Hello,

Our embedded-systems course needs a 1/10-scale, four-wheel-drive self-driving model car. Students program it to follow a taped lane with a webcam. We will build 12 a year and repair them ourselves.

It carries our computer board (80 x 102.5 mm on a 21 mm heat sink, 5 V, 10 W), a 165 x 46 mm breadboard and a USB webcam whose clip grips an edge about 23 mm thick. With its power supply, this equipment weighs about 0.7 kg. Students rewire it constantly, so it must be open to their hands. The lens should sit at least 250 mm above the floor and aim anywhere from level to 50° down.

Laps run at about 1 m/s, with a 5 m/s sprint at the end of term. The tightest bend has a 0.7 m centre-line radius, and there is a 1 in 12 ramp. The program must know the distance travelled to within 10 mm steps. We want 15 mm of ground clearance with the car standing loaded. Cars will hit walls and table legs at 1 m/s. If a program hangs, the motor must cut out by itself.

We own 7.2 V stick packs, 47 x 25 mm and up to 139 mm long, and chargers with a two-pole plug of 6.2 mm pitch. Packs are charged in the car or swapped. One charge should give 20 minutes of driving, while the computer runs through a two-hour class without a restart.

Each car must weigh no more than 3.5 kg and fit a locker 550 mm long, 350 mm wide and 400 mm high, whichever way the wheels and camera were left. Use is indoors and dry, on dusty floors.

Our workshop turns, mills, welds and bends sheet. Local suppliers do casting, forging, plastic and rubber moulding, 3D printing of all kinds, laser cutting, gears, springs and circuit boards.

Regards,
The course team

# The design

**What the lane, the ramp and the walls ask for**

I size the loads at the 3.5 kg limit. That is 34 N, or 8.6 N on each wheel. For a wheel dropping off the ramp's edge I take twice the car's weight on that wheel, 70 N. The ramp needs 34.3/12 = 2.9 N, and rolling at 5% adds 1.7 N. With a 96 mm tyre that is 4.6 x 0.048 = 0.22 N m at the wheels. A 1 m/s crash carries 0.5 x 3.5 x 1² = 1.75 J, so stopping in 5 mm means about 350 N.

The students' hands decide the layout. Equipment packed between the wheels would keep the car low, but every rewiring would mean dismantling. I put the machinery in a low tub and everything the students touch on a flat deck above it. The deck is 5 mm plywood, 462 x 179 mm, laser-cut, with its top 131 mm above the floor. Four screws hold it to posts at the two axles.

The webcam needs height and an edge to clip on. A metal mast would need a clamp and a foot, and would pass a crash on to the deck. A folded card carton, 23 x 100 x 179 mm, gives the clip its edge, weighs little and is quickly replaced. Hot glue holds it near the front posts.

Each end carries a foam bumper as wide as the deck: 20 mm of soft foam between two 6 mm plywood boards. Without it a wall would strike the deck's rear edge, which overhangs the printed rear bumper by 14.5 mm, and in front a table leg could miss the two nylon stays and hit the deck. 10 mm of crush brings the mean force to 1.75/0.010 = 175 N. A table leg in the middle then bends the outer board with 175 x 179/8 = 3,900 N mm, or 25 N/mm² in its 26 x 6 mm section, so the board stays stiff and crushes the foam's whole width. The front bumper rests on the stays' ends and the deck's edge, the rear one on the printed bumper. Two screws hold each, sunk in the foam to spare ankles their heads.

**One motor, four wheels**

Four small motors would need four controllers kept in step. A long belt would need its tension held by a printed tub. I use one brushed 540 motor and a shaft down the middle. The shaft's ball ends sit in slotted cups with 0.5 mm free at each end, so they forgive the tub's errors.

The motor runs free at 20,000 rpm and stalls at 0.2 N m. A 17:64 spur pair and 13:38 bevels give 11.0 to 1. At 5 m/s the motor turns about 11,000 rpm, well below its free speed. At 1 m/s it turns about 2,200 rpm, where smooth control depends on the program. Continuous torque at the axle is 0.4 N m against the ramp's 0.22.

At stall the spur carries 0.2/0.0051 = 39 N on its teeth. Acetal is enough for that, at 39/(6 x 0.6 x 0.42) = 26 N/mm² against a yield of about 65, and it runs against a brass pinion. The bevel teeth can see three times that, 0.75/0.0065 = 115 N, so they are milled from 16MnCr5 and case-hardened. Each pinion shaft runs in two 5 x 10 x 4 bearings. I estimate 100 N on the inner one when the wheels spin, against a static rating of 170 N. If the whole stall torque jams into the rear axle it sees about 240 N, and that is a real weak spot: it needs a larger bearing or a current limit before release.

Each axle has a differential, but there is none between the axles. In the tightest bend the front axle's path is about 8% longer than the rear's, so the tyres scrub. I accept that for one plain shaft.

A 20-slot disc on the front pinion shaft gives 20 x 38/13 = 58 pulses per wheel turn. That is 302/58 = 5.2 mm a pulse. The same disc on a wheel would give only 15 mm.

**Steering that survives a table leg**

One standard servo turns two bellcranks, and tie rods turn the knuckles. At full lock the inner wheel stands at 31° and the outer at 26°, which puts the rear axle's middle on a radius of about 0.55 m at most. A stop on each knuckle lands at 34°, before the half shaft or the rim touches anything.

The wheel's middle is 20 mm outside its kingpin. Dragging both front tyres round at rest takes about 2 x 8.6 x 0.020 = 0.34 N m, with friction of 1. The servo stalls at 0.4 N m, so the margin is thin at a standstill. A rigid link would send every knock into the servo's gears. The right crank therefore has two halves on sloping ramps, pressed together by a spring with 4.1 N/mm x 11.5 mm = 47 N. I estimate that it gives at 0.37 N m, so a 3.5 kg car on a grippy floor may reach full lock only once it rolls. Crank, kingpin and hinge bores are reamed after printing, because printed bores alone would let the wheels wander.

**Springs and ground clearance**

Rigid axles would lift a wheel at the ramp's edge and shake the camera. Each corner has a lower arm, an upper link and an oil-filled shock. The spring gives 0.6 N/mm x 18.6 mm = 11 N, which is 6.7 N at the wheel through the arm's leverage. Four of them carry 27 N, close to my 2.9 kg estimate for the car. The shock's 9 mm each way becomes 15 mm at the wheel.

**How twelve a year shapes the pieces**

Most of the chassis is sintered PA12. No printed piece reaches fifty a year, so injection moulds would never pay back, and printing allows the tub's posts, ribs and cradle in one piece. Printed bores aren't accurate enough for bearings, so those seats are milled or bored. Shafts and cups are turned from free-cutting steel, and the cups are case-hardened where the pins rub. The upper brace is 2 mm aluminium sheet; it ties the gearboxes and steering posts together. The tyres do need a mould, because a block tread in rubber has to be pressed. I haven't costed it.

**Two supplies and their wires**

A shared battery would restart the computer at every pack change. The pack therefore feeds only motor, servo and the radio stop's receiver, and a 10,400 mAh power bank feeds the computer. The pack lies in a 140 mm bay; a foam pad fills the space, and is peeled out for 139 mm packs. The drive line goes through a plug and a 20 A fuse to the controller. The charging lead has its own 7.5 A fuse. Hanging to the floor it could wind into a wheel, live, so it ends in its plug under the deck's right edge. A hook-and-loop pad holds the plug there and lets go when the deck is lifted off. Power leads cross above the centre shaft, tied to the brace. Signal leads go round the deck's left edge, and the servo's returns under the right edge. The controller's lead passes through the radio stop's receiver on the deck, and feeds it.

**Building and repairing it**

Gearboxes are built on the bench with their arms and shocks. The rear one is screwed to the tub, the centre shaft is laid in its cradle, and the front one slides on. Motor, steering, servo, pack and brace follow, then the printed bumper, wheels, deck and foam bumpers. For the gear mesh, one screw frees the motor's half of the gear cover, which slides out to the right. Two spring clips free the battery strap.

**Against the brief**

- Locker, 550 x 350 x 400 mm: met. The car is 512 mm long over the foam bumpers, about 303 mm wide with the wheels turned and 333 mm high with the camera tilted up.
- Mass: 2.9 kg estimated; to be weighed.
- Open equipment: not yet met. It is all on the deck, but the computer overhangs up to 26 mm of the breadboard's rear end; one of them has to move.
- Camera: met. The lens is 294 mm up at its lowest, against 250 mm, and tilts from 10° up to 60° down. At 50° down the middle of the picture clears the front bumper by only about 3°, so most of the lower half shows the car.
- Bend: met by geometry, 0.55 m against 0.7 m.
- Sprint and ramp: met by calculation; smooth running at 1 m/s is to be tested.
- Distance: met at 5.2 mm a pulse against 10 mm, though scrub in bends adds error that the program must correct.
- Clearance: met standing, at an estimated 19 mm with the tail settled. Every 100 g more on the car lowers it by about 1.1 mm, to 12 mm at 3.5 kg. That would miss the 15 mm, so a car above 3.2 kg needs stiffer springs. At full bump it falls to about 8 mm.
- Driving time: 4.2 Ah at 10 A is 25 minutes; to be tested, once the course team confirms that its packs hold the 3.3 Ah that 20 minutes need.
- Computer: 38 Wh at 85% into 12 W is 2.7 hours; met by calculation.
- Packs and chargers: open until the course team agrees to an XT60 plug on every pack, and to an adapter lead, not drawn yet, for charging outside the car.
- Dust: bearings are sealed and gears covered, but the encoder's disc and opto switch lie open and need a cover.
- Crashes: to be tested. The foam should keep the mean force to 175 N, but its force climbs as it crushes. The printed rear bumper behind it should bear about 300 N, short of my 350 N case, so its frame must be thickened. A table leg that meets one end of a bumper tilts the outer board and crushes less of the foam. One that misses it can strike a front wheel, which reaches 45 mm further out. Both loads are still to be worked out.
- Hung program: the computer's watchdog ends the pulses and the controller goes to neutral; to be tested. Coasting from 5 m/s, at 5% rolling resistance, the car would roll up to 5²/(2 x 0.05 x 9.81) = 25 m among people's ankles, so the controller brakes in neutral by short-circuiting the motor. At 5 m/s that holds the car back with 0.2 x 11,000/20,000 x 11.0/0.048 = 25 N. The force falls with the speed, so a 3.5 kg car stops in about 3.5 x 5²/25 = 3.5 m if its tyres grip, and 0.5 m later for each tenth of a second that the watchdog, its timeout still to be set, and the controller take to notice. A hand-held radio stop cuts the pulses without the computer: its key is held down while the car drives, and the pulses end when the key is let go or the signal is lost. No car goes to students before stop and brake have been tried at 5 m/s.

One more habit to teach: a car left pushing against a wall will blow its fuse.

design.py (build123d, millimetres) builds the pieces and their assembly, and ends with product, the parts list, where each made piece names the folder of its shop programs. Its other words: bodies: what moves as one, the first standing still; joins: how the copies of a body hold; joints: a tree, each at 0 in the pose drawn; stops: copies that meet at the end of a range; loops: pins that close a linkage; couples: gears, screws, belts and cables; rolls: how it runs on the floor; springs: their two ends; cables: drawn only; order: each copy with the way it comes from, and how far; show: about six seconds of the product at work; along: threaded on before the wire is fixed; yearly: how many are made in a year; spec: the ratings, loads, sizes and flows of such a product; drives: what moves each axis. Part 1 of 4:

FILE: design.py
"""Self-driving model car: a 1/10 four-wheel-drive chassis under a plywood deck with computer and webcam."""

import math

from build123d import *


# The car: x forward, y to its left, z up. Each axle has its own measures from the middle of its
# differential: u toward its bumper, v outward along the axle, w upward.
WHEELBASE, TRACK = 275, 228
TYRE_D, TYRE_W = 96, 42
AXLE_Z = TYRE_D / 2
ENDS = (1, -1)  # front, rear
CORNERS = [(e, s) for e in ENDS for s in (1, -1)]  # front left, front right, rear left, rear right

# Holes in printed nylon
PILOT, CLEAR, HEAD_ROOM = 2.3, 3.2, 6.2  # for ST2.9 and 3 mm thread-forming screws
PILOT_SMALL, CLEAR_SMALL = 1.75, 2.4  # for ST2.2
M3_HEAD = 6.72  # countersunk, ISO 10642
PIN_D, PIN_FIT, PIN_RUN = 3, 3.2, 3.3  # a pin, its printed seat, its printed running bore
HINGE_BORE = 3.05  # for the hinge pins, cut to size after printing
PLAY, LEAD_IN = 0.2, 0.4  # between printed faces that move; at the mouth of a bore

# Tub
TUB_Z, TUB_FLOOR, TUB_WALL, TUB_H, TUB_FLARE = 23, 3, 2.2, 14, 3
FLOOR_Z = TUB_Z + TUB_FLOOR
TUB_HALF, TUB_NECK = 64, 25.5
TUB_SIDE_X, TUB_NECK_X = (-86, 58), 112  # the straight sides; where the necks begin
RIB_T, RIB_H = 2, 5

# Gears: 17:64 and 13:38, together 11.0 to 1
SPUR_MODULE, PINION_TEETH, SPUR_TEETH, SPUR_BACKLASH = 0.6, 17, 64, 0.06
BEVEL_MODULE, BEVEL_TEETH, CROWN_TEETH, BEVEL_SHIFT = 1, 13, 38, 0.25
SIDE_TEETH, PLANET_TEETH, DIFF_SHIFT = 14, 10, 0.15
BEVEL_BACKLASH, PRESSURE_ANGLE = 0.12, 20  # backlash taken off each wheel
BEVEL_ADDENDUM, BEVEL_CLEARANCE, BEVEL_CUTTER, BEVEL_HEEL = 0.9, 0.35, 1, 1.01
# front: the wheel's face, from the apex; toe and BEVEL_HEEL: where the gaps run out, in cone distances; phase: the first gap, in pitches
BEVEL_PINION = dict(teeth=BEVEL_TEETH, mate=CROWN_TEETH, shift=BEVEL_SHIFT, front=14.7, toe=0.74, phase=0)
CROWN = dict(teeth=CROWN_TEETH, mate=BEVEL_TEETH, shift=-BEVEL_SHIFT, front=4.4, toe=0.67, phase=0.5)
SIDE_GEAR = dict(teeth=SIDE_TEETH, mate=PLANET_TEETH, shift=-DIFF_SHIFT, front=3, toe=0.57, phase=0)
PLANET = dict(teeth=PLANET_TEETH, mate=SIDE_TEETH, shift=DIFF_SHIFT, front=4.6, toe=0.57, phase=0.5)
REDUCTION = SPUR_TEETH / PINION_TEETH * CROWN_TEETH / BEVEL_TEETH

# Bearings: bore, outside, width
SMALL_BEARING, DIFF_BEARING = (5, 10, 4), (10, 15, 4)
SMALL_SEAT = SMALL_BEARING[1] - 0.04  # a press fit in nylon, bored after printing; the shaft's collars hold the pair against their shoulders

# Differential, along v
CASE_D, CASE_BORE, CASE_BACK, CASE_RIM = 26, 19, 10, 6.7
SIDE_FACE, SIDE_RECESS_D, SIDE_BACK, PLANET_BACK, PLANET_BORE = 3.8, 8.5, 6.5, 8.4, 3.1
CASE_SCREW_R, CASE_SCREW_ANGLES, CASE_SCREW_V = 10.6, (30, 150, 210, 330), 8.2
CROSS_PIN_L, CROWN_SPIGOT, CROWN_RECESS_D = 24, CASE_D + 0.3, 4.6
DOWEL_R, DOWEL_L, DOWEL_HOLE = 10.4, 8, 3.1
DIFF_BEARING_V = CASE_BACK + 0.5
HUB_END = DIFF_BEARING_V + DIFF_BEARING[2]
STEM_D, STEM_FLATS, STEM_BORE, STEM_TAP = 4.95, 3.4, 5.05, 6
SEAL_BORE, SEAL_DEPTH = 6.6, 1.4  # O-ring 5 x 1

# Drive cups and ball-ended shafts, from the ball's centre
BALL_D, NECK_D, NECK_R, NECK_END = 5, 3, 1, (7.5, 9.5)
CUP_D, CUP_BORE, CUP_MOUTH, CUP_FLOOR, CUP_SLOT = 9, 5.2, 3, -3, 2.2
CUP_FLARE = ((CUP_BORE / 2, 0.8), (4.2, CUP_MOUTH))
DRIVE_PIN_D, DRIVE_PIN_L, HUB_PIN_L, DRIVE_PIN_HOLE, HUB_PIN_HOLE = 2, 8, 10, 1.98, 2.05
PIN_SLOT = (12, 2.1)  # the closed slot in a hub that shuts its pin in: length, width
CUP_V, KINGPIN_V = 21.5, 94
HALF_SHAFT_L, CENTRE_SHAFT_L = KINGPIN_V - CUP_V, 157

# Pinion shaft, measured from the axle toward the car's middle
SHAFT_D, SHAFT_FLAT, SHAFT_SPAN = 5, 2, (15, 52)
BEVEL_PIN_AT, BEVEL_BACK, BEVEL_HUB_D = 22, 24.5, 8.4
SNOUT_END, SNOUT_D = 41, 15
PINION_BEARINGS = (BEVEL_BACK, SNOUT_END - SMALL_BEARING[2])
WHEEL_HUB_START, WHEEL_HUB_END, WHEEL_HUB_D = SNOUT_END + PLAY, 45.5, 11  # hub of the spur or the encoder disc
WHEEL_FACE = WHEEL_HUB_START + 0.5
WHEEL_PIN_AT = WHEEL_FACE + DRIVE_PIN_D / 2  # a loose pin; the wheel slides over it, and the centre cup holds the wheel
WHEEL_SLOT_FLOOR = WHEEL_FACE + PIN_SLOT[1]
SPUR_SPAN, SPUR_RECESS_D, DISC_SPAN = (39, 45), SNOUT_D + 2, (44, WHEEL_HUB_END)  # the spur's rim reaches back over the outer bearing
CENTRE_BALL, SET_SCREW_AT, SET_SCREW = (WHEELBASE - CENTRE_SHAFT_L) / 2, 49, (2.5, 3)
DISC_D, DISC_SLOTS, DISC_SLOT = 28, 20, (10, 12.8, 1.6)  # slot: from radius, to radius, width

# Gearbox housing
BOX_U, BOX_V, BOX_W, BOX_TOP, BOX_BASE_TOP = 23, 16, AXLE_Z - FLOOR_Z, 22.5, -9
DRUM_V, DRUM_ROOM, CROWN_ROOM_V, CASE_ROOM = (1.5, 13), 20.3, 3.3, 13.7
BOX_BLOCK_V, BOX_FOOT = 11, (19.5, 12)
BOX_SCREWS, BOX_SCREW_U = ((-6, 18.2), (-4.5, -17.8)), 5
BOX_DOWELS, BOX_DOWEL_DEPTH = ((13.25, -17.5), (0, 18.2)), 5
BOX_DOWEL_HOLE = {-1: DRIVE_PIN_D, 1: HUB_PIN_HOLE}  # the m6 dowels sit tight in the housing's H7 holes, and slide in the cover's
DIFF_SEAT_END, DIFF_LIP_D = HUB_END + 0.05, DIFF_BEARING[1] - 1.4  # the half seats are milled after printing
BRACE_W, BRACE_SCREW = 24, (-17, 6)
BUMPER_SCREW = (20.5, -6)

# Suspension
ARM_V, ARM_W, ARM_L, ARM_T = 21, -14.5, 66, 7
ARM_ROOT, ARM_TIP, ARM_FORK = 16, 14, 11  # half widths, and the depth of the fork
ARM_HINGES = ((ARM_ROOT, 0), (ARM_TIP, ARM_L))
HUB_V = ARM_V + ARM_L
LINK_V, LINK_W = (ARM_V, KINGPIN_V - 9), 21
TOWER_U, TOWER_SCREW, TAB_END = (3, 8), (6.5, 28), 16
SHOCK_U, SHOCK_FOOT_V, SHOCK_TOP = 17, 64, (35, 54)
SHOCK_L = math.hypot(SHOCK_FOOT_V - SHOCK_TOP[0], SHOCK_TOP[1] - ARM_W)
INNER_PIN_L, OUTER_PIN_L = 44, 33
PIN_GROOVE = (2.3, ARM_TIP + 0.1, 0.65)  # for an E-clip DIN 6799 2.3: diameter, from the middle, width

# Hub carriers and knuckles, from the kingpin's middle
CARRIER_U, CARRIER_V, CARRIER_WINDOW = 8.5, (-13.5, -9.5), (5.5, 8)
KNUCKLE_W, KNUCKLE_D, EAR_T, EAR_R = 11.5, 15, 3.5, 4.6
LOCK_ANGLE, LOCK_FACE = 34, (3, 20)  # a struck wheel ends here, on the knuckle's stop, with half shaft and rim still free; the stop's face: width, height
HUB_BEARINGS = (6, 14)
HUB_NOSE = HUB_BEARINGS[1] + SMALL_BEARING[2]
BUSH_D, BUSH_L, BUSH_FLANGE, BUSH_BORE = 4.95, EAR_T + 0.4, (7, 2), 5  # the bore is reamed after printing
HEX_AF, HEX_FACE, HEX_T, HEX_PIN_AT, HEX_BOSS_D = 12, 24, 5.5, 19.6, 6.6  # standard 12 mm wheel hexagon on a 2 mm pin
STUB_THREAD, STUB_END = 4, 34.5

# Ball links with a 5.8 ball and an M3 shank, and the rods between them
LINK_BALL_D, LINK_BALL_W, LINK_EYE_D, LINK_REACH = 5.8, 6, 9, 12
ROD_THREAD, ROD_THREAD_L, ROD_D = 3, 7, 4

# Shock absorber, from its top eye downward; four fifths full of 30 weight silicone oil, so that the air takes up the rod
SHOCK_D, SHOCK_BORE, SHOCK_COLLAR_D, SHOCK_ROD_D = 12, 9, 16, 3
SHOCK_CAP_T, SHOCK_PLUG, SHOCK_THREAD = 2, 6, (10, 1)
PISTON_T, SHOCK_STROKE, GUIDE_D, GUIDE_T = 3, 9, 8, 2  # the stroke is each way
SHOCK_RIM = LINK_REACH + SHOCK_CAP_T
SPRING_AT = SHOCK_RIM + SHOCK_PLUG
PISTON_AT = SPRING_AT + SHOCK_STROKE
GUIDE_AT = PISTON_AT + PISTON_T + SHOCK_STROKE
ROD_SEAL_BORE, ROD_SEAL_DEPTH, ROD_CLEAR, SHOCK_END = 5.6, 3.6, 3.2, 48
SEAT_T = 2
SEAT_AT = SHOCK_L - LINK_REACH - SEAT_T
SHOCK_ROD_L = SHOCK_L - LINK_REACH + ROD_THREAD_L - PISTON_AT
SHOCK_SPRING = dict(wire=1.1, outer=15.6, active_coils=8, free_length=59, fitted_length=SEAT_AT - SPRING_AT)

# Steering
STEER_ARM, STEER_ARM_T = (-19, 0.5), 6  # the knuckle's ball, from the kingpin
TIE_W = (STEER_ARM_T + LINK_BALL_W) / 2
POST_X, POST_Y, CRANK_L, CRANK_T = 87.5, 23, 20, 3.5
CRANK_Z = AXLE_Z + TIE_W + LINK_BALL_W / 2
POST_D, POST_BASE_D, POST_STEP_Z, POST_TAP = 4.95, 8, 29, 8
BRACE_Z, BRACE_T, BRACE_HALF = AXLE_Z + BRACE_W, 2, 11
TUBE_D, TUBE_BORE, TUBE_NECK_D, TUBE_FOOT = 7.95, 8, 7.6, POST_STEP_Z + 0.1  # the saver's crank slides on the turned tube of its arm
SAVER_D, SAVER_HUB_Z, SAVER_SLEEVE = 14, 53, (10.4, 43)  # the sleeve guides the crank inside its spring: diameter, lower end
CAM_Z, CAM_RISE, CAM_TIP = 58, 6, 0.3  # four greased ramps of a quarter turn, 35 degrees steep at their middle, with no land between them
SAVER_CLIP_Z, SAVER_CLIP, SAVER_WASHER = 31, (7, 14, 0.9), (8.4, 16, 1.6)  # E-clip DIN 6799 7, washer ISO 7089 M8
SAVER_SPRING_Z = SAVER_CLIP_Z + SAVER_CLIP[2] + SAVER_WASHER[2]
SAVER_SPRING = dict(wire=1.4, outer=13.8, active_coils=5, free_length=31, fitted_length=SAVER_HUB_Z - SAVER_SPRING_Z)
SERVO_X, SERVO_Z, HORN_L, HORN_TOP, HORN_T, STEER = 55, 53.7, 17, 16.6, 4, 27
SERVO_CASE, SERVO_EARS, SERVO_HOLES = (-30.3, 10.1, 20, -26.7, 10), 54.5, (49.5, 10)  # standard-size hobby servo
HORN_Z = SERVO_Z + HORN_TOP
STEER_POSE = -13
SERVO_GROMMET = (1.5, 5.5, 3.5, 4)  # where its lead leaves: length, width, height, middle above the case's bottom
CAMBER_L, SERVO_LINK_L, DRAG_L = LINK_V[1] - LINK_V[0], POST_X - SERVO_X, 2 * POST_Y
TIE_L = math.hypot(WHEELBASE / 2 + STEER_ARM[0] - POST_X - CRANK_L, KINGPIN_V + STEER_ARM[1] - POST_Y)

# Motor: 540 can, 3.175 shaft, two M3 holes 25 apart
MOTOR_X, MOTOR_Y = -83.5, -SPUR_MODULE * (PINION_TEETH + SPUR_TEETH) / 2
MOTOR_D, MOTOR_L, MOTOR_BOSS, MOTOR_SHAFT, MOTOR_HOLES = 35.8, 50, (13, 3.5), (3.175, 15.5), 25
MOUNT_T, MOUNT_W, MOUNT_FEET, MOUNT_RECESS = 6, 32, 20, 3
MESH_SETTING = 0.75  # the mount slides this far each way in the tub to set the backlash
PINION_SPAN, PINION_HUB_D, PINION_SCREW_AT = (4, 8.7, 15.5), 8.4, 6.3  # from the motor's face
SINK_SPAN = (-35.5, -5.5)  # from the motor's face, clear of its cooling windows
COVER_X, COVER_T, COVER_FEET, COVER_FOOT_T = (-101.5, -90), 1.6, (-39, 27, 34), 2.5  # one screw for the motor's half, two for the spur's

# Drive battery and speed controller
BAY_X, BAY_RIB_Z = (-78, 62), 54  # takes packs to 139 x 47 x 25; its inner wall keeps their leads off the centre shaft
PACK, PAD = (135, 47, 25), (6, 36, 20)  # a foam pad takes up the rest of the bay, and is peeled out for a longer pack
PACK_AT = (BAY_X[1] - PACK[0] / 2, 33.5)
STRAP_POSTS, STRAP_T, STRAP_W, STRAP_POST_D = (BAY_X[0] - 5, BAY_X[1] + 5), 3, 16, 5
STRAP_Z = FLOOR_Z + PACK[2]
ESC, ESC_AT, SWITCH_AT = (34, 34, 16), (-5, -35), (-50, -56.5)
XT60, XT60_PITCH, XT60_AT = (24, 15.5, 8.1), 7.2, (24, 36)  # the mated pair lies loose on the strap, open to the left side
FUSE, FUSE_X = (26, 10, 22), (-84, -42)  # main and charge fuse lie on the brace, their caps to the left
WIRE_D, CABLE_TIE_X, CABLE_TIE, BUNDLE_Y = 3, -12, (2.5, 1), (-2.5, -5.5)  # four leads are tied to the brace, two on two
CRADLE_X, CRADLE_T, CRADLE_ROOM = 62, 4, 1  # holds the centre shaft up until the front gearbox is on

# Encoder board, hung under the brace
BOARD, BOARD_GAP = (46, 16, 1.6), 2.5
OPTO_X = WHEELBASE / 2 - sum(DISC_SPAN) / 2
BOARD_FRONT, BOARD_HOLES = 8.5, (-11, -24)  # from the opto switch
PH_SOCKET, PH_PLUG, PH_PINS, PH_PITCH = (7.6, 7.9, 4.8), (6.8, 5.8, 3.2), 6.25, 2  # JST PH, three ways; PH_PINS: from the mouth to the legs

# Nose and tail
NOSE_HALF, NOSE_T, NOSE_BEND_R, NOSE_BEND_W, NOSE_BOTTOM, NOSE_ANGLE, NOSE_L = 26, 2, 2, -1, -20, 84, 34
NOSE_TAB, NOSE_TAB_AT = (17, 7, 0.8), (29, 19)
STUD_V, STUD_Z, STUD_TIP, STUD_D = 25, 115, 231, 6  # the stays end level with the deck's edge
BUMPER_U, BUMPER_HALF, BUMPER_W, BUMPER_D = 76, 65, (27, 56), 5.5
SKID_HALF, STAY_V, STAY_SEAT = 35, 25, (7, 6)  # two stays tie the bumper's uprights (width, thickness) to the rear body mount
MOUNT_SCREW, MOUNT_BAR_W, MOUNT_PLATE_T = (12, 50), (63, 71), 6
FOAM_BUMPER, FOAM_BUMPER_W = (0, 6, 26, 32), (-10, 16)  # board, foam and face, outward; their height, from the screws

# Deck and what stands on it
DECK_X, DECK_W, DECK_T, DECK_R, DECK_Z = (-231, 231), 179, 5, 13, 131
BODY_POST_X, BODY_POST_Y, BODY_POST_D = (111, 111, -172, -133), 48, 8  # corner by corner; the rear left one stands behind the computer
CARTON, CARTON_AT, CARD_T, CARD_R, CARD_TUCK, CARD_GAP = (23, 100, 179), (95, 10), 0.5, 0.5, 12, 0.05
BANK, BANK_AT = (144, 74, 14), (-16, -59)
SPARE, SPARE_AT = (116, 38, 17), (-4, 46)
BREADBOARD, BREADBOARD_AT = (165, 46, 9), (-3, 2)
COMPUTER, COMPUTER_AT, COMPUTER_TURN, SINK_H = (80, 102.5, 1.6), (-89.5, -39), 65, 21.4
HEADER_B, HEADER_A, HEADER = (3, 51.26), 53, (5.1, 58.4, 8.5)  # two 2 x 23 sockets at 2.54 pitch
USB_A_AT, USB_C_AT = 68, 21
CAMERA_Y, CAMERA_PIVOT, CAMERA_TILT = 31, (122, 316), 35
CAMERA_HEAD, CAMERA_REACH = (70, 26, 19), 25  # the head; from its pivot to its face
TAG, TAG_AT = (37, 18), (-224, -60)  # it ends above the foam bumper
SWEETS_AT, CHARGE_PLUG_AT, LEAD_PAD = (150, 8), (18, 14 - DECK_W / 2), 3  # the plug hangs on a pad under the deck's right edge
RECEIVER, RECEIVER_AT = (34, 18, 10), (8, 77)  # of the radio stop
FERRITE, SEAM = (10, 18), 0.5  # on the webcam's cable: diameter, length; the width and depth of a moulding's seam

# Wheels
RIM_SEAT_D, RIM_BORE, RIM_LIP_D, RIM_HALF, RIM_LIP_T = 58, 54.5, 63.5, 19.5, 2
SPOKES, SPOKE_W, SPOKE_PHASE, SPOKE_SPREAD, RIM_HUB_D, RIM_WEB = 5, 1.8, 48, (4.2, 1.5), 19, 4
TYRE_WALL, TREAD_DEPTH, TREAD_PITCHES, TREAD_GROOVE, TREAD_SLANT = 1.8, 1.4, 36, 2.6, 0.42
TREAD_ROWS = ((4.8, 11.5, 0.5), (13, 22, 0))  # from, to, stagger in pitches; beside the centre row
TREAD_CENTRE, TYRE_CAMBER = 3.3, 1.1
TYRE_RIB = (35, 20.1, 0.8)  # the raised ring on each sidewall: the centre of its section, and its radius

CUT = Mode.SUBTRACT
BOTTOM, TOP = (Align.CENTER, Align.CENTER, Align.MIN), (Align.CENTER, Align.CENTER, Align.MAX)
X, Y, Z = Vector(1, 0, 0), Vector(0, 1, 0), Vector(0, 0, 1)


def block(xs, ys, zs, mode=Mode.ADD):
    """A box between three pairs of planes."""
    with Locations((sum(xs) / 2, sum(ys) / 2, sum(zs) / 2)):
        Box(*(abs(b - a) for a, b in (xs, ys, zs)), mode=mode)


def rod(a, b, d, mode=Mode.ADD):
    """A cylinder from a to b."""
    a, b = Vector(a), Vector(b)
    with Locations(Plane(a, z_dir=b - a)):
        Cylinder(d / 2, (b - a).length, align=BOTTOM, mode=mode)


def bore(a, b, d, through=False):
    """A hole from a to b with a lead-in at a, and at b if it goes through."""
    a, b = Vector(a), Vector(b)
    rod(a, b, d, CUT)
    with Locations(Plane(a, z_dir=b - a), *[Plane(b, z_dir=a - b)] * through):
        Cone(d / 2 + LEAD_IN, d / 2, LEAD_IN, align=BOTTOM, mode=CUT)


def both(half):
    return -half, half


def outline(points, plane=Plane.XY, radius=0):
    """A polygon as a sketch, its corners rounded."""
    with BuildSketch(plane) as sketch:
        with BuildLine():
            Polyline(*points, close=True)
        make_face()
        if radius:
            fillet(sketch.vertices(), radius)
    return sketch.sketch


def prism(sketch, way, length, mode=Mode.ADD):
    extrude(sketch, length, dir=way, mode=mode)


def turned(profile, mode=Mode.ADD):
    """A section (radius, z) revolved about z."""
    revolve(outline(profile, Plane.XZ), Axis.Z, mode=mode)


def lever(a, ra, b, rb, plane=Plane.XY):
    """A sketch of two eyes and the tapering web between them."""
    a, b = Vector(a), Vector(b)
    along, lean = (b - a).normalized(), math.degrees(math.acos((ra - rb) / (b - a).length))
    left, right = along.rotate(Axis.Z, lean), along.rotate(Axis.Z, -lean)
    with BuildSketch(plane) as sketch:
        with BuildLine():
            ThreePointArc(a + left * ra, a - along * ra, a + right * ra)
            Line(a + right * ra, b + right * rb)
            ThreePointArc(b + right * rb, b + along * rb, b + left * rb)
            Line(b + left * rb, a + left * ra)
        make_face()
    return sketch.sketch


def slab(size, radius, z=0):
    """A sketch of a centred rectangle with round corners."""
    with BuildSketch(Plane.XY.offset(z)) as sketch:
        RectangleRounded(size[0], size[1], radius)
    return sketch.sketch


def polar(radius, degrees):
    return radius * math.cos(math.radians(degrees)), radius * math.sin(math.radians(degrees))


def involute(base, radius):
    angle = math.acos(min(base / radius, 1))
    return math.tan(angle) - angle




def spur_outline(teeth, z):
    """Involute teeth, the first on +x."""
    pitch = SPUR_MODULE * teeth / 2
    base, root, tip = pitch * math.cos(math.radians(PRESSURE_ANGLE)), pitch - 1.25 * SPUR_MODULE, pitch + SPUR_MODULE
    half = lambda r: math.degrees((math.pi * SPUR_MODULE / 2 - SPUR_BACKLASH) / (2 * pitch) + involute(base, pitch) - involute(base, r))
    flank = (max(base, root), (max(base, root) + tip) / 2, tip)
    step = 360 / teeth
    with BuildLine() as tooth:
        for side in (-1, 1):
            ThreePointArc(*(polar(r, side * half(r)) for r in flank))
            if base > root:
                Line(polar(root, side * half(base)), polar(base, side * half(base)))
        Line(polar(tip, -half(tip)), polar(tip, half(tip)))
        Line(polar(root, half(root)), polar(root, step - half(root)))
    with BuildSketch(Plane.XY.offset(z)) as sketch:
        make_face([edge.rotate(Axis.Z, step * k) for k in range(teeth) for edge in tooth.edges()])
    return sketch.sketch


def pitch_cone(gear):
    """Its half angle, and the distance from apex to heel."""
    return math.atan2(gear["teeth"], gear["mate"]), BEVEL_MODULE * math.hypot(gear["teeth"], gear["mate"]) / 2


def on_cone(gear, f, height):
    """(radius, z) at f cone distances from the apex, which is the origin, and so high above the pitch cone."""
    cone, reach = pitch_cone(gear)
    return f * reach * math.sin(cone) + height * math.cos(cone), f * reach * math.cos(cone) - height * math.sin(cone)


def bevel_blank(gear):
    """Three corners of the blank: toe tip, heel tip, heel root."""
    tip = on_cone(gear, 1, BEVEL_MODULE * (gear["shift"] + BEVEL_ADDENDUM))
    return (tip[0] * gear["front"] / tip[1], gear["front"]), tip, on_cone(gear, 1, BEVEL_MODULE * (gear["shift"] - BEVEL_ADDENDUM) - BEVEL_CLEARANCE - 0.1)


def tooth_gap(gear, f):
    """The section of the gap on +x at f cone distances: involute flanks over a round root. Edges: flank, foot, root, foot, flank, top."""
    (cone, reach), shift, module, pressure = pitch_cone(gear), gear["shift"], BEVEL_MODULE * f, math.radians(PRESSURE_ANGLE)
    pitch = f * reach * math.tan(cone)
    base, gap = pitch * math.cos(pressure), module * (math.pi / 2 - 2 * shift * math.tan(pressure)) + BEVEL_BACKLASH * f

    def flank(radius):
        angle = gap / (2 * pitch) + involute(base, radius) - involute(base, pitch)
        return radius * math.cos(angle) - pitch, radius * math.sin(angle)

    def at(height, aside):
        radius, z = on_cone(gear, f, height)
        return Vector(radius, aside, z)

    rise = BEVEL_CUTTER / 2 * math.cos(cone + BEVEL_MODULE * (shift - BEVEL_ADDENDUM) / reach)
    foot, top = module * (shift - BEVEL_ADDENDUM) - BEVEL_CLEARANCE + rise, pitch + module * (shift + BEVEL_ADDENDUM + 0.4)
    knee = pitch + foot + 0.15
    while flank(knee)[1] < BEVEL_CUTTER / 2 + 0.02:
        knee += 0.01
    points, half = [flank(radius) for radius in (top, (top + knee) / 2, knee)], flank(knee)[1]
    left, right = ([at(height, s * aside) for height, aside in points] for s in (-1, 1))
    root = Edge.make_ellipse(half, rise, Plane(at(foot, 0), x_dir=Y, z_dir=Y.cross(at(1, 0) - at(0, 0))), 180, 360)
    return [Edge.make_three_point_arc(*left), Edge.make_line(left[2], at(foot, -half)), root, Edge.make_line(at(foot, half), right[2]), Edge.make_three_point_arc(*right[::-1]), Edge.make_line(right[0], left[0])]


def gap_angles(gear):
    return [360 / gear["teeth"] * (k + gear["phase"]) for k in range(gear["teeth"])]


def cut_bevel_teeth(gear):
    cutter = Solid.make_loft([Wire(tooth_gap(gear, f)) for f in (gear["toe"], BEVEL_HEEL)], ruled=True)
    add([cutter.rotate(Axis.Z, angle) for angle in gap_angles(gear)], mode=CUT)


def cross_hole(z, d):
    rod((0, -WHEEL_HUB_D, z), (0, WHEEL_HUB_D, z), d, CUT)


SHAFT_BORE, RING_COLLAR = SHAFT_D + 0.06, 3.2  # a collar of this radius bears on a bearing's inner ring only
PINION_BLANK = [*bevel_blank(BEVEL_PINION), (BEVEL_HUB_D / 2, bevel_blank(BEVEL_PINION)[2][1]), (BEVEL_HUB_D / 2, BEVEL_BACK - 0.5), (RING_COLLAR, BEVEL_BACK - 0.5), (RING_COLLAR, BEVEL_BACK)]
JOURNAL = [(DIFF_BEARING[0] / 2 + 0.7, CASE_BACK), (DIFF_BEARING[0] / 2 + 0.7, DIFF_BEARING_V), (DIFF_BEARING[0] / 2, DIFF_BEARING_V), (DIFF_BEARING[0] / 2, HUB_END - 0.3), (DIFF_BEARING[0] / 2 - 0.3, HUB_END)]
STEM_HOLE = [(SEAL_BORE / 2, HUB_END), (SEAL_BORE / 2, HUB_END - SEAL_DEPTH), (STEM_BORE / 2, HUB_END - SEAL_DEPTH), (STEM_BORE / 2, CASE_RIM)]
CROWN_BLANK = [*bevel_blank(CROWN), (bevel_blank(CROWN)[2][0], CASE_BACK), *JOURNAL]
SIDE_BLANK = [*bevel_blank(SIDE_GEAR), (bevel_blank(SIDE_GEAR)[2][0] - 0.4, SIDE_BACK)]
PLANET_BLANK = [*bevel_blank(PLANET), (bevel_blank(PLANET)[2][0] - 1, PLANET_BACK)]
SIDE_BORE = (STEM_D + 0.1, STEM_FLATS + 0.1)  # round, and across the flats


def make_bevel_pinion():
    with BuildPart() as part:
        turned([(SHAFT_BORE / 2, BEVEL_PINION["front"]), *PINION_BLANK, (SHAFT_BORE / 2, BEVEL_BACK)])
        cut_bevel_teeth(BEVEL_PINION)
        cross_hole(BEVEL_PIN_AT, HUB_PIN_HOLE)
    return part.part


def make_crown_gear():
    with BuildPart() as part:
        turned([(CROWN_SPIGOT / 2, CASE_RIM), (CROWN_SPIGOT / 2, CROWN["front"]), *CROWN_BLANK, *STEM_HOLE])
        cut_bevel_teeth(CROWN)
        for y in both(DOWEL_R):  # two dowels key the case and shut the cross pin in
            rod((0, y, CASE_RIM), (0, y, CASE_BACK), DOWEL_HOLE, CUT)
        with Locations(*[(*polar(CASE_SCREW_R, angle), CASE_BACK) for angle in CASE_SCREW_ANGLES]):
            CounterBoreHole(CLEAR_SMALL / 2, CROWN_RECESS_D / 2, CASE_BACK - CASE_SCREW_V, CASE_BACK - CASE_RIM)
    return part.part


def make_differential_case():
    """Its hub points to +z, its open end to -z; the cross pin lies along y. It is packed with grease."""
    with BuildPart() as part:
        turned([(CASE_BORE / 2, CASE_RIM), (CASE_BORE / 2, -CASE_RIM), (CASE_D / 2, -CASE_RIM), (CASE_D / 2, CASE_BACK - 1), (CASE_D / 2 - 1, CASE_BACK), *JOURNAL, *STEM_HOLE])
        for s in (1, -1):
            block(both(5), (s * (PLANET_BACK + PLAY), s * (CASE_BORE / 2 + 0.5)), both(CASE_RIM))
            block(both(PIN_FIT / 2), (s * PLANET_BACK, s * (CROSS_PIN_L / 2 + 0.1)), (-CASE_RIM, 0), CUT)
        rod((0, -CROSS_PIN_L / 2 - 0.1, 0), (0, CROSS_PIN_L / 2 + 0.1, 0), PIN_FIT, CUT)
        for angle in CASE_SCREW_ANGLES:
            x, y = polar(CASE_SCREW_R, angle)
            rod((x, y, -CASE_RIM), (x, y, CASE_RIM), 4.4)
            rod((x, y, -CASE_RIM), (x, y, CASE_BACK), PILOT_SMALL, CUT)
    return part.part


def make_side_gear():
    with BuildPart() as part:
        turned([(0, SIDE_FACE), (SIDE_RECESS_D / 2, SIDE_FACE), (SIDE_RECESS_D / 2, SIDE_GEAR["front"]), *SIDE_BLANK, (0, SIDE_BACK)])
        cut_bevel_teeth(SIDE_GEAR)
        with BuildSketch():
            Circle(SIDE_BORE[0] / 2)
            Rectangle(SIDE_BORE[1], STEM_D + 1, mode=Mode.INTERSECT)
        extrude(amount=SIDE_BACK, mode=CUT)
    return part.part


def make_planet_gear():
    with BuildPart() as part:
        turned([(PLANET_BORE / 2, PLANET["front"]), *PLANET_BLANK, (PLANET_BORE / 2, PLANET_BACK)])
        cut_bevel_teeth(PLANET)
    return part.part


SPUR_TIP, PINION_TIP = (SPUR_MODULE * (teeth / 2 + 1) for teeth in (SPUR_TEETH, PINION_TEETH))
WHEEL_COLLAR = [(0, WHEEL_HUB_START), (RING_COLLAR, WHEEL_HUB_START), (RING_COLLAR, WHEEL_FACE)]


def pin_slot(start, floor, play=0):
    """The slot along y that takes a hub pin."""
    with BuildSketch(Plane.XY.offset(start)) as sketch:
        SlotOverall(PIN_SLOT[0] + play, PIN_SLOT[1] + play, rotation=90)
    prism(sketch.sketch, Z, floor - start, CUT)


def make_spur_gear():
    start, end = SPUR_SPAN
    with BuildPart() as part:
        prism(spur_outline(SPUR_TEETH, start), Z, end - start)
        rod((0, 0, start), (0, 0, WHEEL_FACE), SPUR_RECESS_D, CUT)
        turned([*WHEEL_COLLAR, (WHEEL_HUB_D / 2, WHEEL_FACE), (WHEEL_HUB_D / 2, WHEEL_HUB_END), (0, WHEEL_HUB_END)])
        rod((0, 0, WHEEL_HUB_START), (0, 0, WHEEL_HUB_END), SHAFT_BORE, CUT)
        pin_slot(WHEEL_HUB_START, WHEEL_SLOT_FLOOR)
    return part.part


def make_motor_pinion():
    start, teeth, end = PINION_SPAN
    with BuildPart() as part:
        rod((0, 0, start), (0, 0, teeth), PINION_HUB_D)
        prism(spur_outline(PINION_TEETH, teeth), Z, end - teeth)
        rod((0, 0, start), (0, 0, end), MOTOR_SHAFT[0] + 0.025, CUT)
        rod((0, 0, PINION_SCREW_AT), (PINION_HUB_D, 0, PINION_SCREW_AT), SET_SCREW[0], CUT)
    return part.part


def make_encoder_disc():
    inner, outer, width = DISC_SLOT
    with BuildPart() as part:
        turned([*WHEEL_COLLAR, (SNOUT_D / 2, WHEEL_FACE), (SNOUT_D / 2, DISC_SPAN[0]), (DISC_D / 2, DISC_SPAN[0]), (DISC_D / 2, DISC_SPAN[1]), (0, DISC_SPAN[1])])
        with BuildSketch(Plane.XY.offset(DISC_SPAN[0])):
            with PolarLocations((inner + outer) / 2, DISC_SLOTS):
                Rectangle(outer - inner, width)
        extrude(amount=DISC_SPAN[1] - DISC_SPAN[0], mode=CUT)
        rod((0, 0, WHEEL_HUB_START), (0, 0, WHEEL_HUB_END), SHAFT_D + PLAY, CUT)
        pin_slot(WHEEL_HUB_START, WHEEL_SLOT_FLOOR, PLAY / 2)
    return part.part


# ---- Shafts and cups. A cup's origin is the centre of the ball in it, its mouth toward +z

CUP_INSIDE = [CUP_FLARE[1], CUP_FLARE[0], (CUP_BORE / 2, CUP_FLOOR)]
STEM_END, STEM_SHOULDER, FLATS_END = SIDE_FACE - CUP_V, HUB_END + PLAY - CUP_V, SIDE_BACK - CUP_V
OUTPUT_CUP = [(STEM_D / 2 - 0.2, STEM_END), (STEM_D / 2, STEM_END + 0.2), (STEM_D / 2, STEM_SHOULDER), (CUP_D / 2, STEM_SHOULDER), (CUP_D / 2, CUP_MOUTH)]
STUB_STEP = HEX_FACE - 0.5
STUB_AXLE = [(STUB_THREAD / 2 - 0.5, -STUB_END), (STUB_THREAD / 2, 0.5 - STUB_END), (STUB_THREAD / 2, -STUB_STEP), (SHAFT_D / 2 - 0.3, -STUB_STEP), (SHAFT_D / 2, 0.3 - STUB_STEP),
             (SHAFT_D / 2, -HUB_BEARINGS[0]), (RING_COLLAR, -HUB_BEARINGS[0]), (RING_COLLAR, 0.5 - HUB_BEARINGS[0]), (CUP_D / 2, 0.5 - HUB_BEARINGS[0]), (CUP_D / 2, CUP_MOUTH)]
CENTRE_CUP_BACK = WHEEL_HUB_END - CENTRE_BALL
CENTRE_CUP = [(CUP_D / 2, CUP_MOUTH), (CUP_D / 2, CUP_FLOOR - 2), (WHEEL_HUB_D / 2, CUP_FLOOR - 3), (WHEEL_HUB_D / 2, CENTRE_CUP_BACK)]
CENTRE_CUP_BORE = (SHAFT_D + 0.02, SHAFT_SPAN[1] + 1 - CENTRE_BALL)


def cup_slot():
    block(both(CUP_SLOT / 2), both(CUP_D), (CUP_FLOOR, CUP_MOUTH), CUT)


def make_output_cup():
    with BuildPart() as part:
        turned([(0, STEM_END), *OUTPUT_CUP, *CUP_INSIDE, (0, CUP_FLOOR)])
        cup_slot()
        for s in (1, -1):
            block((s * STEM_FLATS / 2, s * STEM_D), both(STEM_D), (STEM_END, FLATS_END), CUT)
        rod((0, 0, STEM_END), (0, 0, STEM_END + STEM_TAP), 2, CUT)
        rod((0, 0, STEM_END), (0, 0, STEM_END + STEM_TAP + 1.5), 1.6, CUT)
    return part.part


def make_stub_axle():
    with BuildPart() as part:
        turned([(0, -STUB_END), *STUB_AXLE, *CUP_INSIDE, (0, CUP_FLOOR)])
        cup_slot()
        cross_hole(-HEX_PIN_AT, HUB_PIN_HOLE)
    return part.part


def make_centre_cup():
    seat, floor = CENTRE_CUP_BORE
    with BuildPart() as part:
        turned([(0, floor), (seat / 2, floor), (seat / 2, CENTRE_CUP_BACK), *CENTRE_CUP[::-1], *CUP_INSIDE, (0, CUP_FLOOR)])
        cup_slot()
        rod((0, 0, SET_SCREW_AT - CENTRE_BALL), (WHEEL_HUB_D, 0, SET_SCREW_AT - CENTRE_BALL), SET_SCREW[0], CUT)
    return part.part


def make_pinion_shaft():
    with BuildPart() as part:
        rod((0, 0, SHAFT_SPAN[0]), (0, 0, SHAFT_SPAN[1]), SHAFT_D)
        chamfer(part.edges().filter_by(GeomType.CIRCLE), 0.3)
        block((SHAFT_FLAT, SHAFT_D), both(SHAFT_D), (WHEEL_HUB_END, SHAFT_SPAN[1]), CUT)
        cross_hole(BEVEL_PIN_AT, DRIVE_PIN_HOLE)
        cross_hole(WHEEL_PIN_AT, HUB_PIN_HOLE)
    return part.part


NECK_START = math.sqrt((BALL_D / 2 + NECK_R) ** 2 - (NECK_D / 2 + NECK_R) ** 2)  # where the ball's fillet ends


def dogbone(length):
    """Ball centres at z = 0 and z = length, cross pins along y."""
    ball, neck = BALL_D / 2, NECK_D / 2
    blend = Vector(neck + NECK_R, NECK_START).normalized() * ball
    with BuildPart() as part:
        with BuildSketch(Plane.XZ):
            with BuildLine():
                for z, way in ((0, 1), (length, -1)):
                    ThreePointArc((0, z - way * ball), (ball, z), (blend.X, z + way * blend.Y))
                    TangentArc((neck, z + way * NECK_START), (blend.X, z + way * blend.Y), tangent=(0, -way))
                    Polyline((neck, z + way * NECK_START), (neck, z + way * NECK_END[0]), (ball, z + way * NECK_END[1]))
                Line((ball, NECK_END[1]), (ball, length - NECK_END[1]))
                Line((0, -ball), (0, length + ball))
            make_face()
        revolve(axis=Axis.Z)
        for z in (0, length):
            cross_hole(z, DRIVE_PIN_HOLE)
    return part.part


def make_half_shaft():
    return dogbone(HALF_SHAFT_L)


def make_centre_shaft():
    return dogbone(CENTRE_SHAFT_L)


# ---- Gearbox housings, in the axle's measures


def housing(way):
    """The half of the gearbox on one side of the axle: -1 toward the car's middle, 1 toward the bumper."""
    foot_u, foot_v = BOX_FOOT
    with BuildPart() as part:
        rod((0, DRUM_V[0], 0), (0, DRUM_V[1], 0), 2 * BOX_W + 0.6)
        rod((0, -BOX_V, 0), (0, BOX_V, 0), 2 * BOX_V)
        block(both(BOX_U), both(BOX_V), (-BOX_W, BOX_BASE_TOP))
        block((way * (ARM_ROOT + PLAY), way * BOX_U), both(TUB_NECK), (-BOX_W, BOX_BASE_TOP if way < 0 else BUMPER_SCREW[1] + 4))
        if way < 0:
            block((1 - BOX_U, 0), both(BOX_BLOCK_V), (BOX_BASE_TOP, BOX_TOP))
            block((1 - BOX_U, BRACE_SCREW[0] + 5), both(BOX_BLOCK_V), (BOX_TOP, BRACE_W))
            rod((-BOX_V, 0, 0), (-BEVEL_BACK, 0, 0), SNOUT_D + 4)
            rod((-BOX_V, 0, 0), (-SNOUT_END, 0, 0), SNOUT_D)
        else:
            block((0, TAB_END), both(BOX_BLOCK_V), (0, BOX_TOP))
            block((TOWER_U[1], TAB_END), both(BOX_BLOCK_V), (BOX_TOP, TOWER_SCREW[1] + 4))
        block((0, way * 2 * BOX_U), both(2 * BOX_V), (-BOX_W, 2 * BOX_W), Mode.INTERSECT)
        rod((0, CROWN_ROOM_V, 0), (0, DIFF_BEARING_V, 0), 2 * DRUM_ROOM, CUT)
        rod((0, -DIFF_BEARING_V, 0), (0, DIFF_BEARING_V, 0), 2 * CASE_ROOM, CUT)
        rod((0, -DIFF_SEAT_END, 0), (0, DIFF_SEAT_END, 0), DIFF_BEARING[1], CUT)
        rod((0, -BOX_V, 0), (0, BOX_V, 0), DIFF_LIP_D, CUT)
        for v, w in BOX_DOWELS:
            bore((0, v, w), (way * BOX_DOWEL_DEPTH, v, w), BOX_DOWEL_HOLE[way])
        for s in (1, -1):
            rod((way * foot_u, s * foot_v, -BOX_W), (way * foot_u, s * foot_v, -BOX_W + 10.8), PILOT, CUT)
            bore((way * (ARM_ROOT + PLAY), s * ARM_V, ARM_W), (BOX_U if way > 0 else BOX_U - INNER_PIN_L - 0.2, s * ARM_V, ARM_W), HINGE_BORE, way > 0)
        if way < 0:
            inner, outer = PINION_BEARINGS
            rod((0, 0, 0), (-BEVEL_BACK + 3.5, 0, 0), 16.2, CUT)
            bore((-BEVEL_BACK + 3.5, 0, 0), (-inner - SMALL_BEARING[2], 0, 0), SMALL_SEAT)
            rod((0, 0, 0), (-SNOUT_END, 0, 0), SMALL_BEARING[1] - 1.4, CUT)
            bore((-SNOUT_END, 0, 0), (-outer, 0, 0), SMALL_SEAT)
            for v, w in BOX_SCREWS:
                rod((0, v, w), (-9.5, v, w), PILOT, CUT)
            for v in both(BRACE_SCREW[1]):
                rod((BRACE_SCREW[0], v, BRACE_W), (BRACE_SCREW[0], v, BRACE_W - 9), PILOT, CUT)
        else:
            for v, w in BOX_SCREWS:
                rod((0, v, w), (BOX_U, v, w), CLEAR, CUT)
                rod((BOX_SCREW_U, v, w), (BOX_U, v, w), HEAD_ROOM, CUT)
            for s in (1, -1):
                rod((TOWER_U[1], s * TOWER_SCREW[0], TOWER_SCREW[1]), (TAB_END, s * TOWER_SCREW[0], TOWER_SCREW[1]), PILOT, CUT)
                rod((ARM_ROOT, s * BUMPER_SCREW[0], BUMPER_SCREW[1]), (BOX_U, s * BUMPER_SCREW[0], BUMPER_SCREW[1]), PILOT, CUT)
    return part.part


def make_gearbox_housing():
    return housing(-1)


def make_gearbox_cover():
    return housing(1)


# ---- Tub and what is screwed to it, in the car's measures


def tub_plan(grow, z):
    rear, front = TUB_SIDE_X
    half = [(-TUB_NECK_X, TUB_NECK - 8), (-TUB_NECK_X + 6, TUB_NECK + 14), (rear, TUB_HALF), (front, TUB_HALF), (POST_X + 10, TUB_NECK + 10), (TUB_NECK_X, TUB_NECK - 8)]
    with BuildSketch(Plane.XY.offset(z)) as sketch:
        add(outline(half + [(x, -y) for x, y in half[::-1]]))
        if grow:
            offset(amount=grow, kind=Kind.INTERSECTION)
        fillet([v for v in sketch.vertices() if abs(v.Y) > TUB_NECK], 10 + grow)
    return sketch.sketch


SERVO_MID = sum(SERVO_CASE[:2]) / 2
SERVO_SCREWS = [(SERVO_X + SERVO_MID + x, y - POST_Y) for x in both(SERVO_HOLES[0] / 2) for y in both(SERVO_HOLES[1] / 2)]
GEARBOX_FEET = [(e * (WHEELBASE / 2 + u), v) for e in ENDS for u in both(BOX_FOOT[0]) for v in both(BOX_FOOT[1])]
MOTOR_FEET = [(MOTOR_X - MOUNT_T / 2, MOTOR_Y + y) for y in both(MOUNT_FEET / 2)]
METAL_FEET = MOTOR_FEET + [(POST_X, POST_Y), (POST_X, -POST_Y)]
COVER_MID, COVER_Z = sum(COVER_X) / 2, TUB_Z + TUB_H + 0.5  # the gear cover slides out over the tub's wall
STRAP_CLIP_Z = STRAP_Z + STRAP_T + 0.55


def make_tub():
    top, nose = TUB_Z + TUB_H, WHEELBASE / 2 + BOX_U
    with BuildPart() as part:
        loft([tub_plan(0, TUB_Z), tub_plan(TUB_FLARE, top)], ruled=True)
        loft([tub_plan(TUB_FLARE * TUB_FLOOR / TUB_H - TUB_WALL, FLOOR_Z), tub_plan(TUB_FLARE - TUB_WALL, top)], ruled=True, mode=CUT)
        for e in ENDS:  # the walls stop short of the gearboxes
            block((e * (TUB_NECK_X - 12), e * nose), both(TUB_NECK + 1), (FLOOR_Z, top), CUT)
        prism(slab((2 * nose, 2 * TUB_NECK - 3), 3, TUB_Z), Z, TUB_FLOOR)
        # Battery bay
        pack_x, pack_y = PACK_AT
        inner = pack_y - PACK[1] / 2 - 0.5
        block(BAY_X, (inner - RIB_T, inner), (FLOOR_Z, BAY_RIB_Z))
        for x in (pack_x - 40, pack_x + 40):
            block((x - 8, x + 8), (inner + PACK[1] + 0.8, TUB_HALF), (FLOOR_Z, top + 4))
        for x, end, way in zip(STRAP_POSTS, BAY_X, (1, -1)):
            block((end - way * RIB_T, end), (inner - RIB_T, pack_y + 16), (FLOOR_Z, FLOOR_Z + 2 * RIB_H))
            rod((x, pack_y, FLOOR_Z), (x, pack_y, STRAP_Z), STRAP_POST_D + 3)
            rod((x, pack_y, STRAP_Z), (x, pack_y, STRAP_CLIP_Z + 3), STRAP_POST_D)
            rod((x, pack_y - 5, STRAP_CLIP_Z), (x, pack_y + 5, STRAP_CLIP_Z), 1.3, CUT)
        block((MOTOR_X + 4, POST_X - 12), (-10, -10 + RIB_T), (FLOOR_Z, FLOOR_Z + RIB_H))
        # Cradle under the centre shaft
        xs, room = (CRADLE_X - CRADLE_T / 2, CRADLE_X + CRADLE_T / 2), SHAFT_D / 2 + CRADLE_ROOM
        block(xs, both(room + RIB_T), (FLOOR_Z, AXLE_Z + room))
        block(xs, both(room), (AXLE_Z, AXLE_Z + room), CUT)
        rod((xs[0], 0, AXLE_Z), (xs[1], 0, AXLE_Z), 2 * room, CUT)
        # Servo pillars, slotted to the top so that the servo drops in with its lead and grommet
        for face, way in ((SERVO_CASE[0], -1), (SERVO_CASE[1], 1)):
            xs = (SERVO_X + face + way * 0.3, SERVO_X + face + way * 8.3)
            block(xs, (-POST_Y - 9, -POST_Y + 9), (FLOOR_Z, SERVO_Z))
            for reach, half in ((xs[1], 2.2), (xs[0] + way * SERVO_GROMMET[0], SERVO_GROMMET[1] / 2 + 0.25)):
                block((xs[0], reach), (-POST_Y - half, -POST_Y + half), (FLOOR_Z, SERVO_Z), CUT)
        for x, y in SERVO_SCREWS:
            rod((x, y, SERVO_Z), (x, y, SERVO_Z - 9), PILOT, CUT)
        for y in COVER_FEET:
            rod((COVER_MID, y, FLOOR_Z), (COVER_MID, y, COVER_Z), 7.5)
            rod((COVER_MID, y, COVER_Z - 9), (COVER_MID, y, COVER_Z), PILOT, CUT)
        with Locations(*[Location((x, y, TUB_Z), (180, 0, 0)) for x, y in GEARBOX_FEET]):
            CounterSinkHole(CLEAR / 2, 5.6 / 2, TUB_FLOOR, 90)
        ends = [(x, y + dy) for x, y in MOTOR_FEET for dy in both(MESH_SETTING)]
        with Locations(*[Location((x, y, TUB_Z), (180, 0, 0)) for x, y in ends + METAL_FEET[2:]]):
            CounterSinkHole(CLEAR / 2, M3_HEAD / 2, TUB_FLOOR, 90)
        slot = [(M3_HEAD / 2, TUB_Z), (CLEAR / 2, TUB_Z + (M3_HEAD - CLEAR) / 2), (CLEAR / 2, FLOOR_Z)]
        for x, y in MOTOR_FEET:
            prism(outline([(x + s * r, z) for s in (1, -1) for r, z in slot[::s]], Plane.XZ.offset(MESH_SETTING - y)), Y, 2 * MESH_SETTING, CUT)
    return part.part


def make_motor_mount():
    """The motor lies on z = 0 with its axis on z; x points down to the tub."""
    with BuildPart() as part:
        with BuildSketch():
            with BuildLine():
                Polyline((-2, -MOUNT_W / 2), (BOX_W, -MOUNT_W / 2), (BOX_W, MOUNT_W / 2), (-2, MOUNT_W / 2))
                ThreePointArc((-2, MOUNT_W / 2), (-2 - MOUNT_W / 2, 0), (-2, -MOUNT_W / 2))
            make_face()
            Circle(MOTOR_BOSS[0] / 2 + 0.05, mode=CUT)
        extrude(amount=MOUNT_T)
        with Locations(*[(x, 0, MOUNT_T) for x in both(MOTOR_HOLES / 2)]):
            CounterBoreHole(1.6, 3.25, MOUNT_RECESS)
        for y in both(MOUNT_FEET / 2):
            rod((BOX_W, y, MOUNT_T / 2), (BOX_W - 7, y, MOUNT_T / 2), 3, CUT)
            rod((BOX_W, y, MOUNT_T / 2), (BOX_W - 9, y, MOUNT_T / 2), 2.5, CUT)
    return part.part


def cover_hood(grow, x):
    with BuildSketch(Plane.YZ.offset(x)) as sketch:
        add(lever((0, AXLE_Z), SPUR_TIP + 1 + grow, (MOTOR_Y, AXLE_Z), PINION_TIP + 2.5 + grow))
        with Locations((MOTOR_Y - PINION_TIP - 2.5 - grow, COVER_Z)):
            Rectangle(SPUR_TIP + PINION_TIP - MOTOR_Y + 3.5 + 2 * grow, AXLE_Z - COVER_Z, align=Align.MIN)
    return sketch.sketch


def cover_half(side):
    """The hood over the gears is parted above the shaft: 1 is its left half, -1 the motor's."""
    (rear, front), cup = COVER_X, WHEEL_HUB_D / 2 + 1
    prism(cover_hood(COVER_T, rear), X, front - rear)
    block(COVER_X, (min(COVER_FEET) - 3.5, max(COVER_FEET) + 3.5), (COVER_Z, COVER_Z + COVER_FOOT_T))
    prism(cover_hood(0, rear + COVER_T), X, front - rear - 2 * COVER_T, CUT)
    block(COVER_X, (side * PLAY / 2, side * TUB_HALF), (COVER_Z, BRACE_Z), Mode.INTERSECT)
    for xs, radius in (((rear, COVER_MID), SPUR_RECESS_D / 2), ((COVER_MID, front), cup)):  # open downward round the snout and the cup
        block(xs, both(radius), (COVER_Z, AXLE_Z), CUT)
        rod((xs[0], 0, AXLE_Z), (xs[1], 0, AXLE_Z), 2 * radius, CUT)
    for y in COVER_FEET:
        rod((COVER_MID, y, COVER_Z), (COVER_MID, y, COVER_Z + COVER_FOOT_T), CLEAR, CUT)

def make_gear_cover():
    """With its one screw out it slides off to the right, under the brace, and lays the mesh and the pinion bare."""
    cup = WHEEL_HUB_D / 2 + 1
    with BuildPart() as part:
        cover_half(-1)
        block((COVER_MID, COVER_X[1]), (MOTOR_Y - PINION_TIP - 0.5, 0), (COVER_Z, AXLE_Z + cup), CUT)
    return part.part


def make_spur_cover():
    """Two cheeks lap the other half and keep it in line."""
    lap, zs = 4, (AXLE_Z + 10, AXLE_Z + SPUR_TIP + 1)
    with BuildPart() as part:
        cover_half(1)
        for x, way in zip(COVER_X, (-1, 1)):
            block((x, x + way * (PLAY + COVER_T)), (PLAY / 2, lap), zs)
            block((x + way * PLAY, x + way * (PLAY + COVER_T)), both(lap), zs)
    return part.part


def make_battery_strap():
    rear, front = STRAP_POSTS
    with BuildPart() as part:
        with BuildSketch():
            with Locations(((rear + front) / 2, 0)):
                SlotCenterToCenter(front - rear, STRAP_W)
                with GridLocations(42, 0, 3, 1):
                    SlotOverall(32, 7, mode=CUT)
            with Locations((rear, 0), (front, 0)):
                Circle(STRAP_POST_D / 2 + PLAY, mode=CUT)
        extrude(amount=STRAP_T)
    return part.part


BRACE_END = WHEELBASE / 2 + BRACE_SCREW[0] + 4.5
BRACE_SCREWS = [(e * (WHEELBASE / 2 + BRACE_SCREW[0]), v) for e in ENDS for v in both(BRACE_SCREW[1])]


def make_upper_brace():
    half = [(-BRACE_END, BRACE_HALF), (POST_X - 24, BRACE_HALF), (POST_X - 5, POST_Y + 5.5), (POST_X + 5, POST_Y + 5.5), (POST_X + 20, BRACE_HALF), (BRACE_END, BRACE_HALF)]
    with BuildPart() as part:
        with BuildSketch():
            add(outline(half + [(x, -y) for x, y in half[::-1]], radius=3))
            with Locations(*BRACE_SCREWS, (POST_X, POST_Y), (POST_X, -POST_Y)):
                Circle(CLEAR / 2 + 0.1, mode=CUT)
            with Locations(*[(OPTO_X + x, 0) for x in BOARD_HOLES]):
                Circle(CLEAR_SMALL / 2, mode=CUT)
            with Locations((27, 0)):
                with GridLocations(34, 0, 2, 1):
                    SlotOverall(28, 9, mode=CUT)
        extrude(amount=BRACE_T)
    return part.part


def make_encoder_bracket():
    with BuildPart() as part:
        prism(lever((BOARD_HOLES[0], 0), 2.8, (BOARD_HOLES[1], 0), 2.8), Z, BOARD_GAP)
        with Locations(*[(x, 0, BOARD_GAP) for x in BOARD_HOLES]):
            Hole(CLEAR_SMALL / 2)
    return part.part


def make_encoder_board():
    """The opto switch stands over the origin."""
    with BuildPart() as part:
        with BuildSketch():
            with Locations((BOARD_FRONT - BOARD[0] / 2, 0)):
                Rectangle(BOARD[0], BOARD[1])
            with Locations(*[(x, 0) for x in BOARD_HOLES]):
                Circle(1.1, mode=CUT)
        extrude(amount=BOARD[2])
    return part.part


# ---- Suspension, in the axle's measures


def make_shock_tower():
    (top_v, top_w), (back, face) = SHOCK_TOP, TOWER_U
    half = [(BOX_V - 1, BOX_TOP), (BOX_V + 0.8, LINK_W - 4.2), (LINK_V[0] + 5, LINK_W - 4.2), (LINK_V[0] + 2, 38), (top_v + 5.5, top_w - 2.5), (top_v + 2.5, top_w + 4.5)]
    with BuildPart() as part:
        prism(outline(half + [(-v, w) for v, w in half[::-1]], Plane.YZ.offset(back), 1.5), X, face - back)
        for s in (1, -1):
            rod((face, s * top_v, top_w), (SHOCK_U - LINK_BALL_W / 2, s * top_v, top_w), 7)
            rod((face, s * MOUNT_SCREW[0], MOUNT_SCREW[1]), (face + 5.5, s * MOUNT_SCREW[0], MOUNT_SCREW[1]), 7)
            rod((face, s * LINK_V[0], LINK_W), (face + 2, s * LINK_V[0], LINK_W), 7)
            for v, w, d in ((top_v, top_w, PILOT), (*MOUNT_SCREW, PILOT), (LINK_V[0], LINK_W, PILOT), (*TOWER_SCREW, CLEAR)):
                rod((back, s * v, w), (SHOCK_U, s * v, w), d, CUT)
    return part.part


def make_lower_arm():
    """The inner pin lies on x, the arm reaches along +y; it serves all four corners."""
    foot, fork, low = SHOCK_FOOT_V - ARM_V, ARM_L - ARM_FORK, Plane.XY.offset(-ARM_T / 2)
    half = [(ARM_ROOT, 0), (ARM_ROOT, 6), (ARM_TIP, foot - 8), (ARM_TIP, ARM_L)]
    with BuildPart() as part:
        prism(outline(half + [(-x, y) for x, y in half[::-1]], low), Z, ARM_T)
        rod((-ARM_ROOT, 0, 0), (ARM_ROOT, 0, 0), ARM_T + 1)
        rod((-ARM_TIP, ARM_L, 0), (ARM_TIP, ARM_L, 0), ARM_T)
        block(both(CARRIER_U + PLAY), (fork, ARM_L + ARM_T), both(ARM_T), CUT)
        for s in (1, -1):  # windows either side of a cross brace
            prism(outline([(s * 11.5, 9), (s * 10, foot - 8), (s * 2.5, foot / 2)], low, 1), Z, ARM_T, CUT)
        prism(outline([(-8.5, 6), (8.5, 6), (0, foot / 2 - 2.5)], low, 1), Z, ARM_T, CUT)
        prism(outline([(-8, foot - 5), (8, foot - 5), (0, foot / 2 + 2.5)], low, 1), Z, ARM_T, CUT)
        for half_width, y in ARM_HINGES:
            bore((-half_width, y, 0), (half_width, y, 0), HINGE_BORE, True)
        rod((ARM_TIP, foot, 0), (ARM_TIP - 12, foot, 0), PILOT, CUT)
    return part.part


def make_outer_pin():
    d, at, width = PIN_GROOVE
    with BuildPart() as part:
        Cylinder(PIN_D / 2, OUTER_PIN_L)
        chamfer(part.edges().filter_by(GeomType.CIRCLE), 0.3)
        for s in (1, -1):
            turned([(d / 2, s * at), (PIN_D, s * at), (PIN_D, s * (at + width)), (d / 2, s * (at + width))], CUT)
    return part.part


def hub_frame():
    """Hinge barrel, back plate and camber clevis that carrier and upright share; the wheel lies toward +y."""
    (back, face), pin, link = CARRIER_V, HUB_V - KINGPIN_V, LINK_V[1] - KINGPIN_V
    ear = KNUCKLE_W + PLAY + EAR_T
    block(both(CARRIER_U), CARRIER_V, (ARM_W, ear))
    prism(lever((back + 2, ARM_W), 2, (pin, ARM_W), ARM_T / 2 - 0.2, Plane.YZ.offset(-CARRIER_U)), X, 2 * CARRIER_U)
    for x in (LINK_BALL_W / 2, -CARRIER_U):
        prism(lever((back + 2, ear - 2), 2, (link, LINK_W), 3.5, Plane.YZ.offset(x)), X, CARRIER_U - LINK_BALL_W / 2)
    rod((-CARRIER_U, link, LINK_W), (-CARRIER_U - 2.5, link, LINK_W), 6)
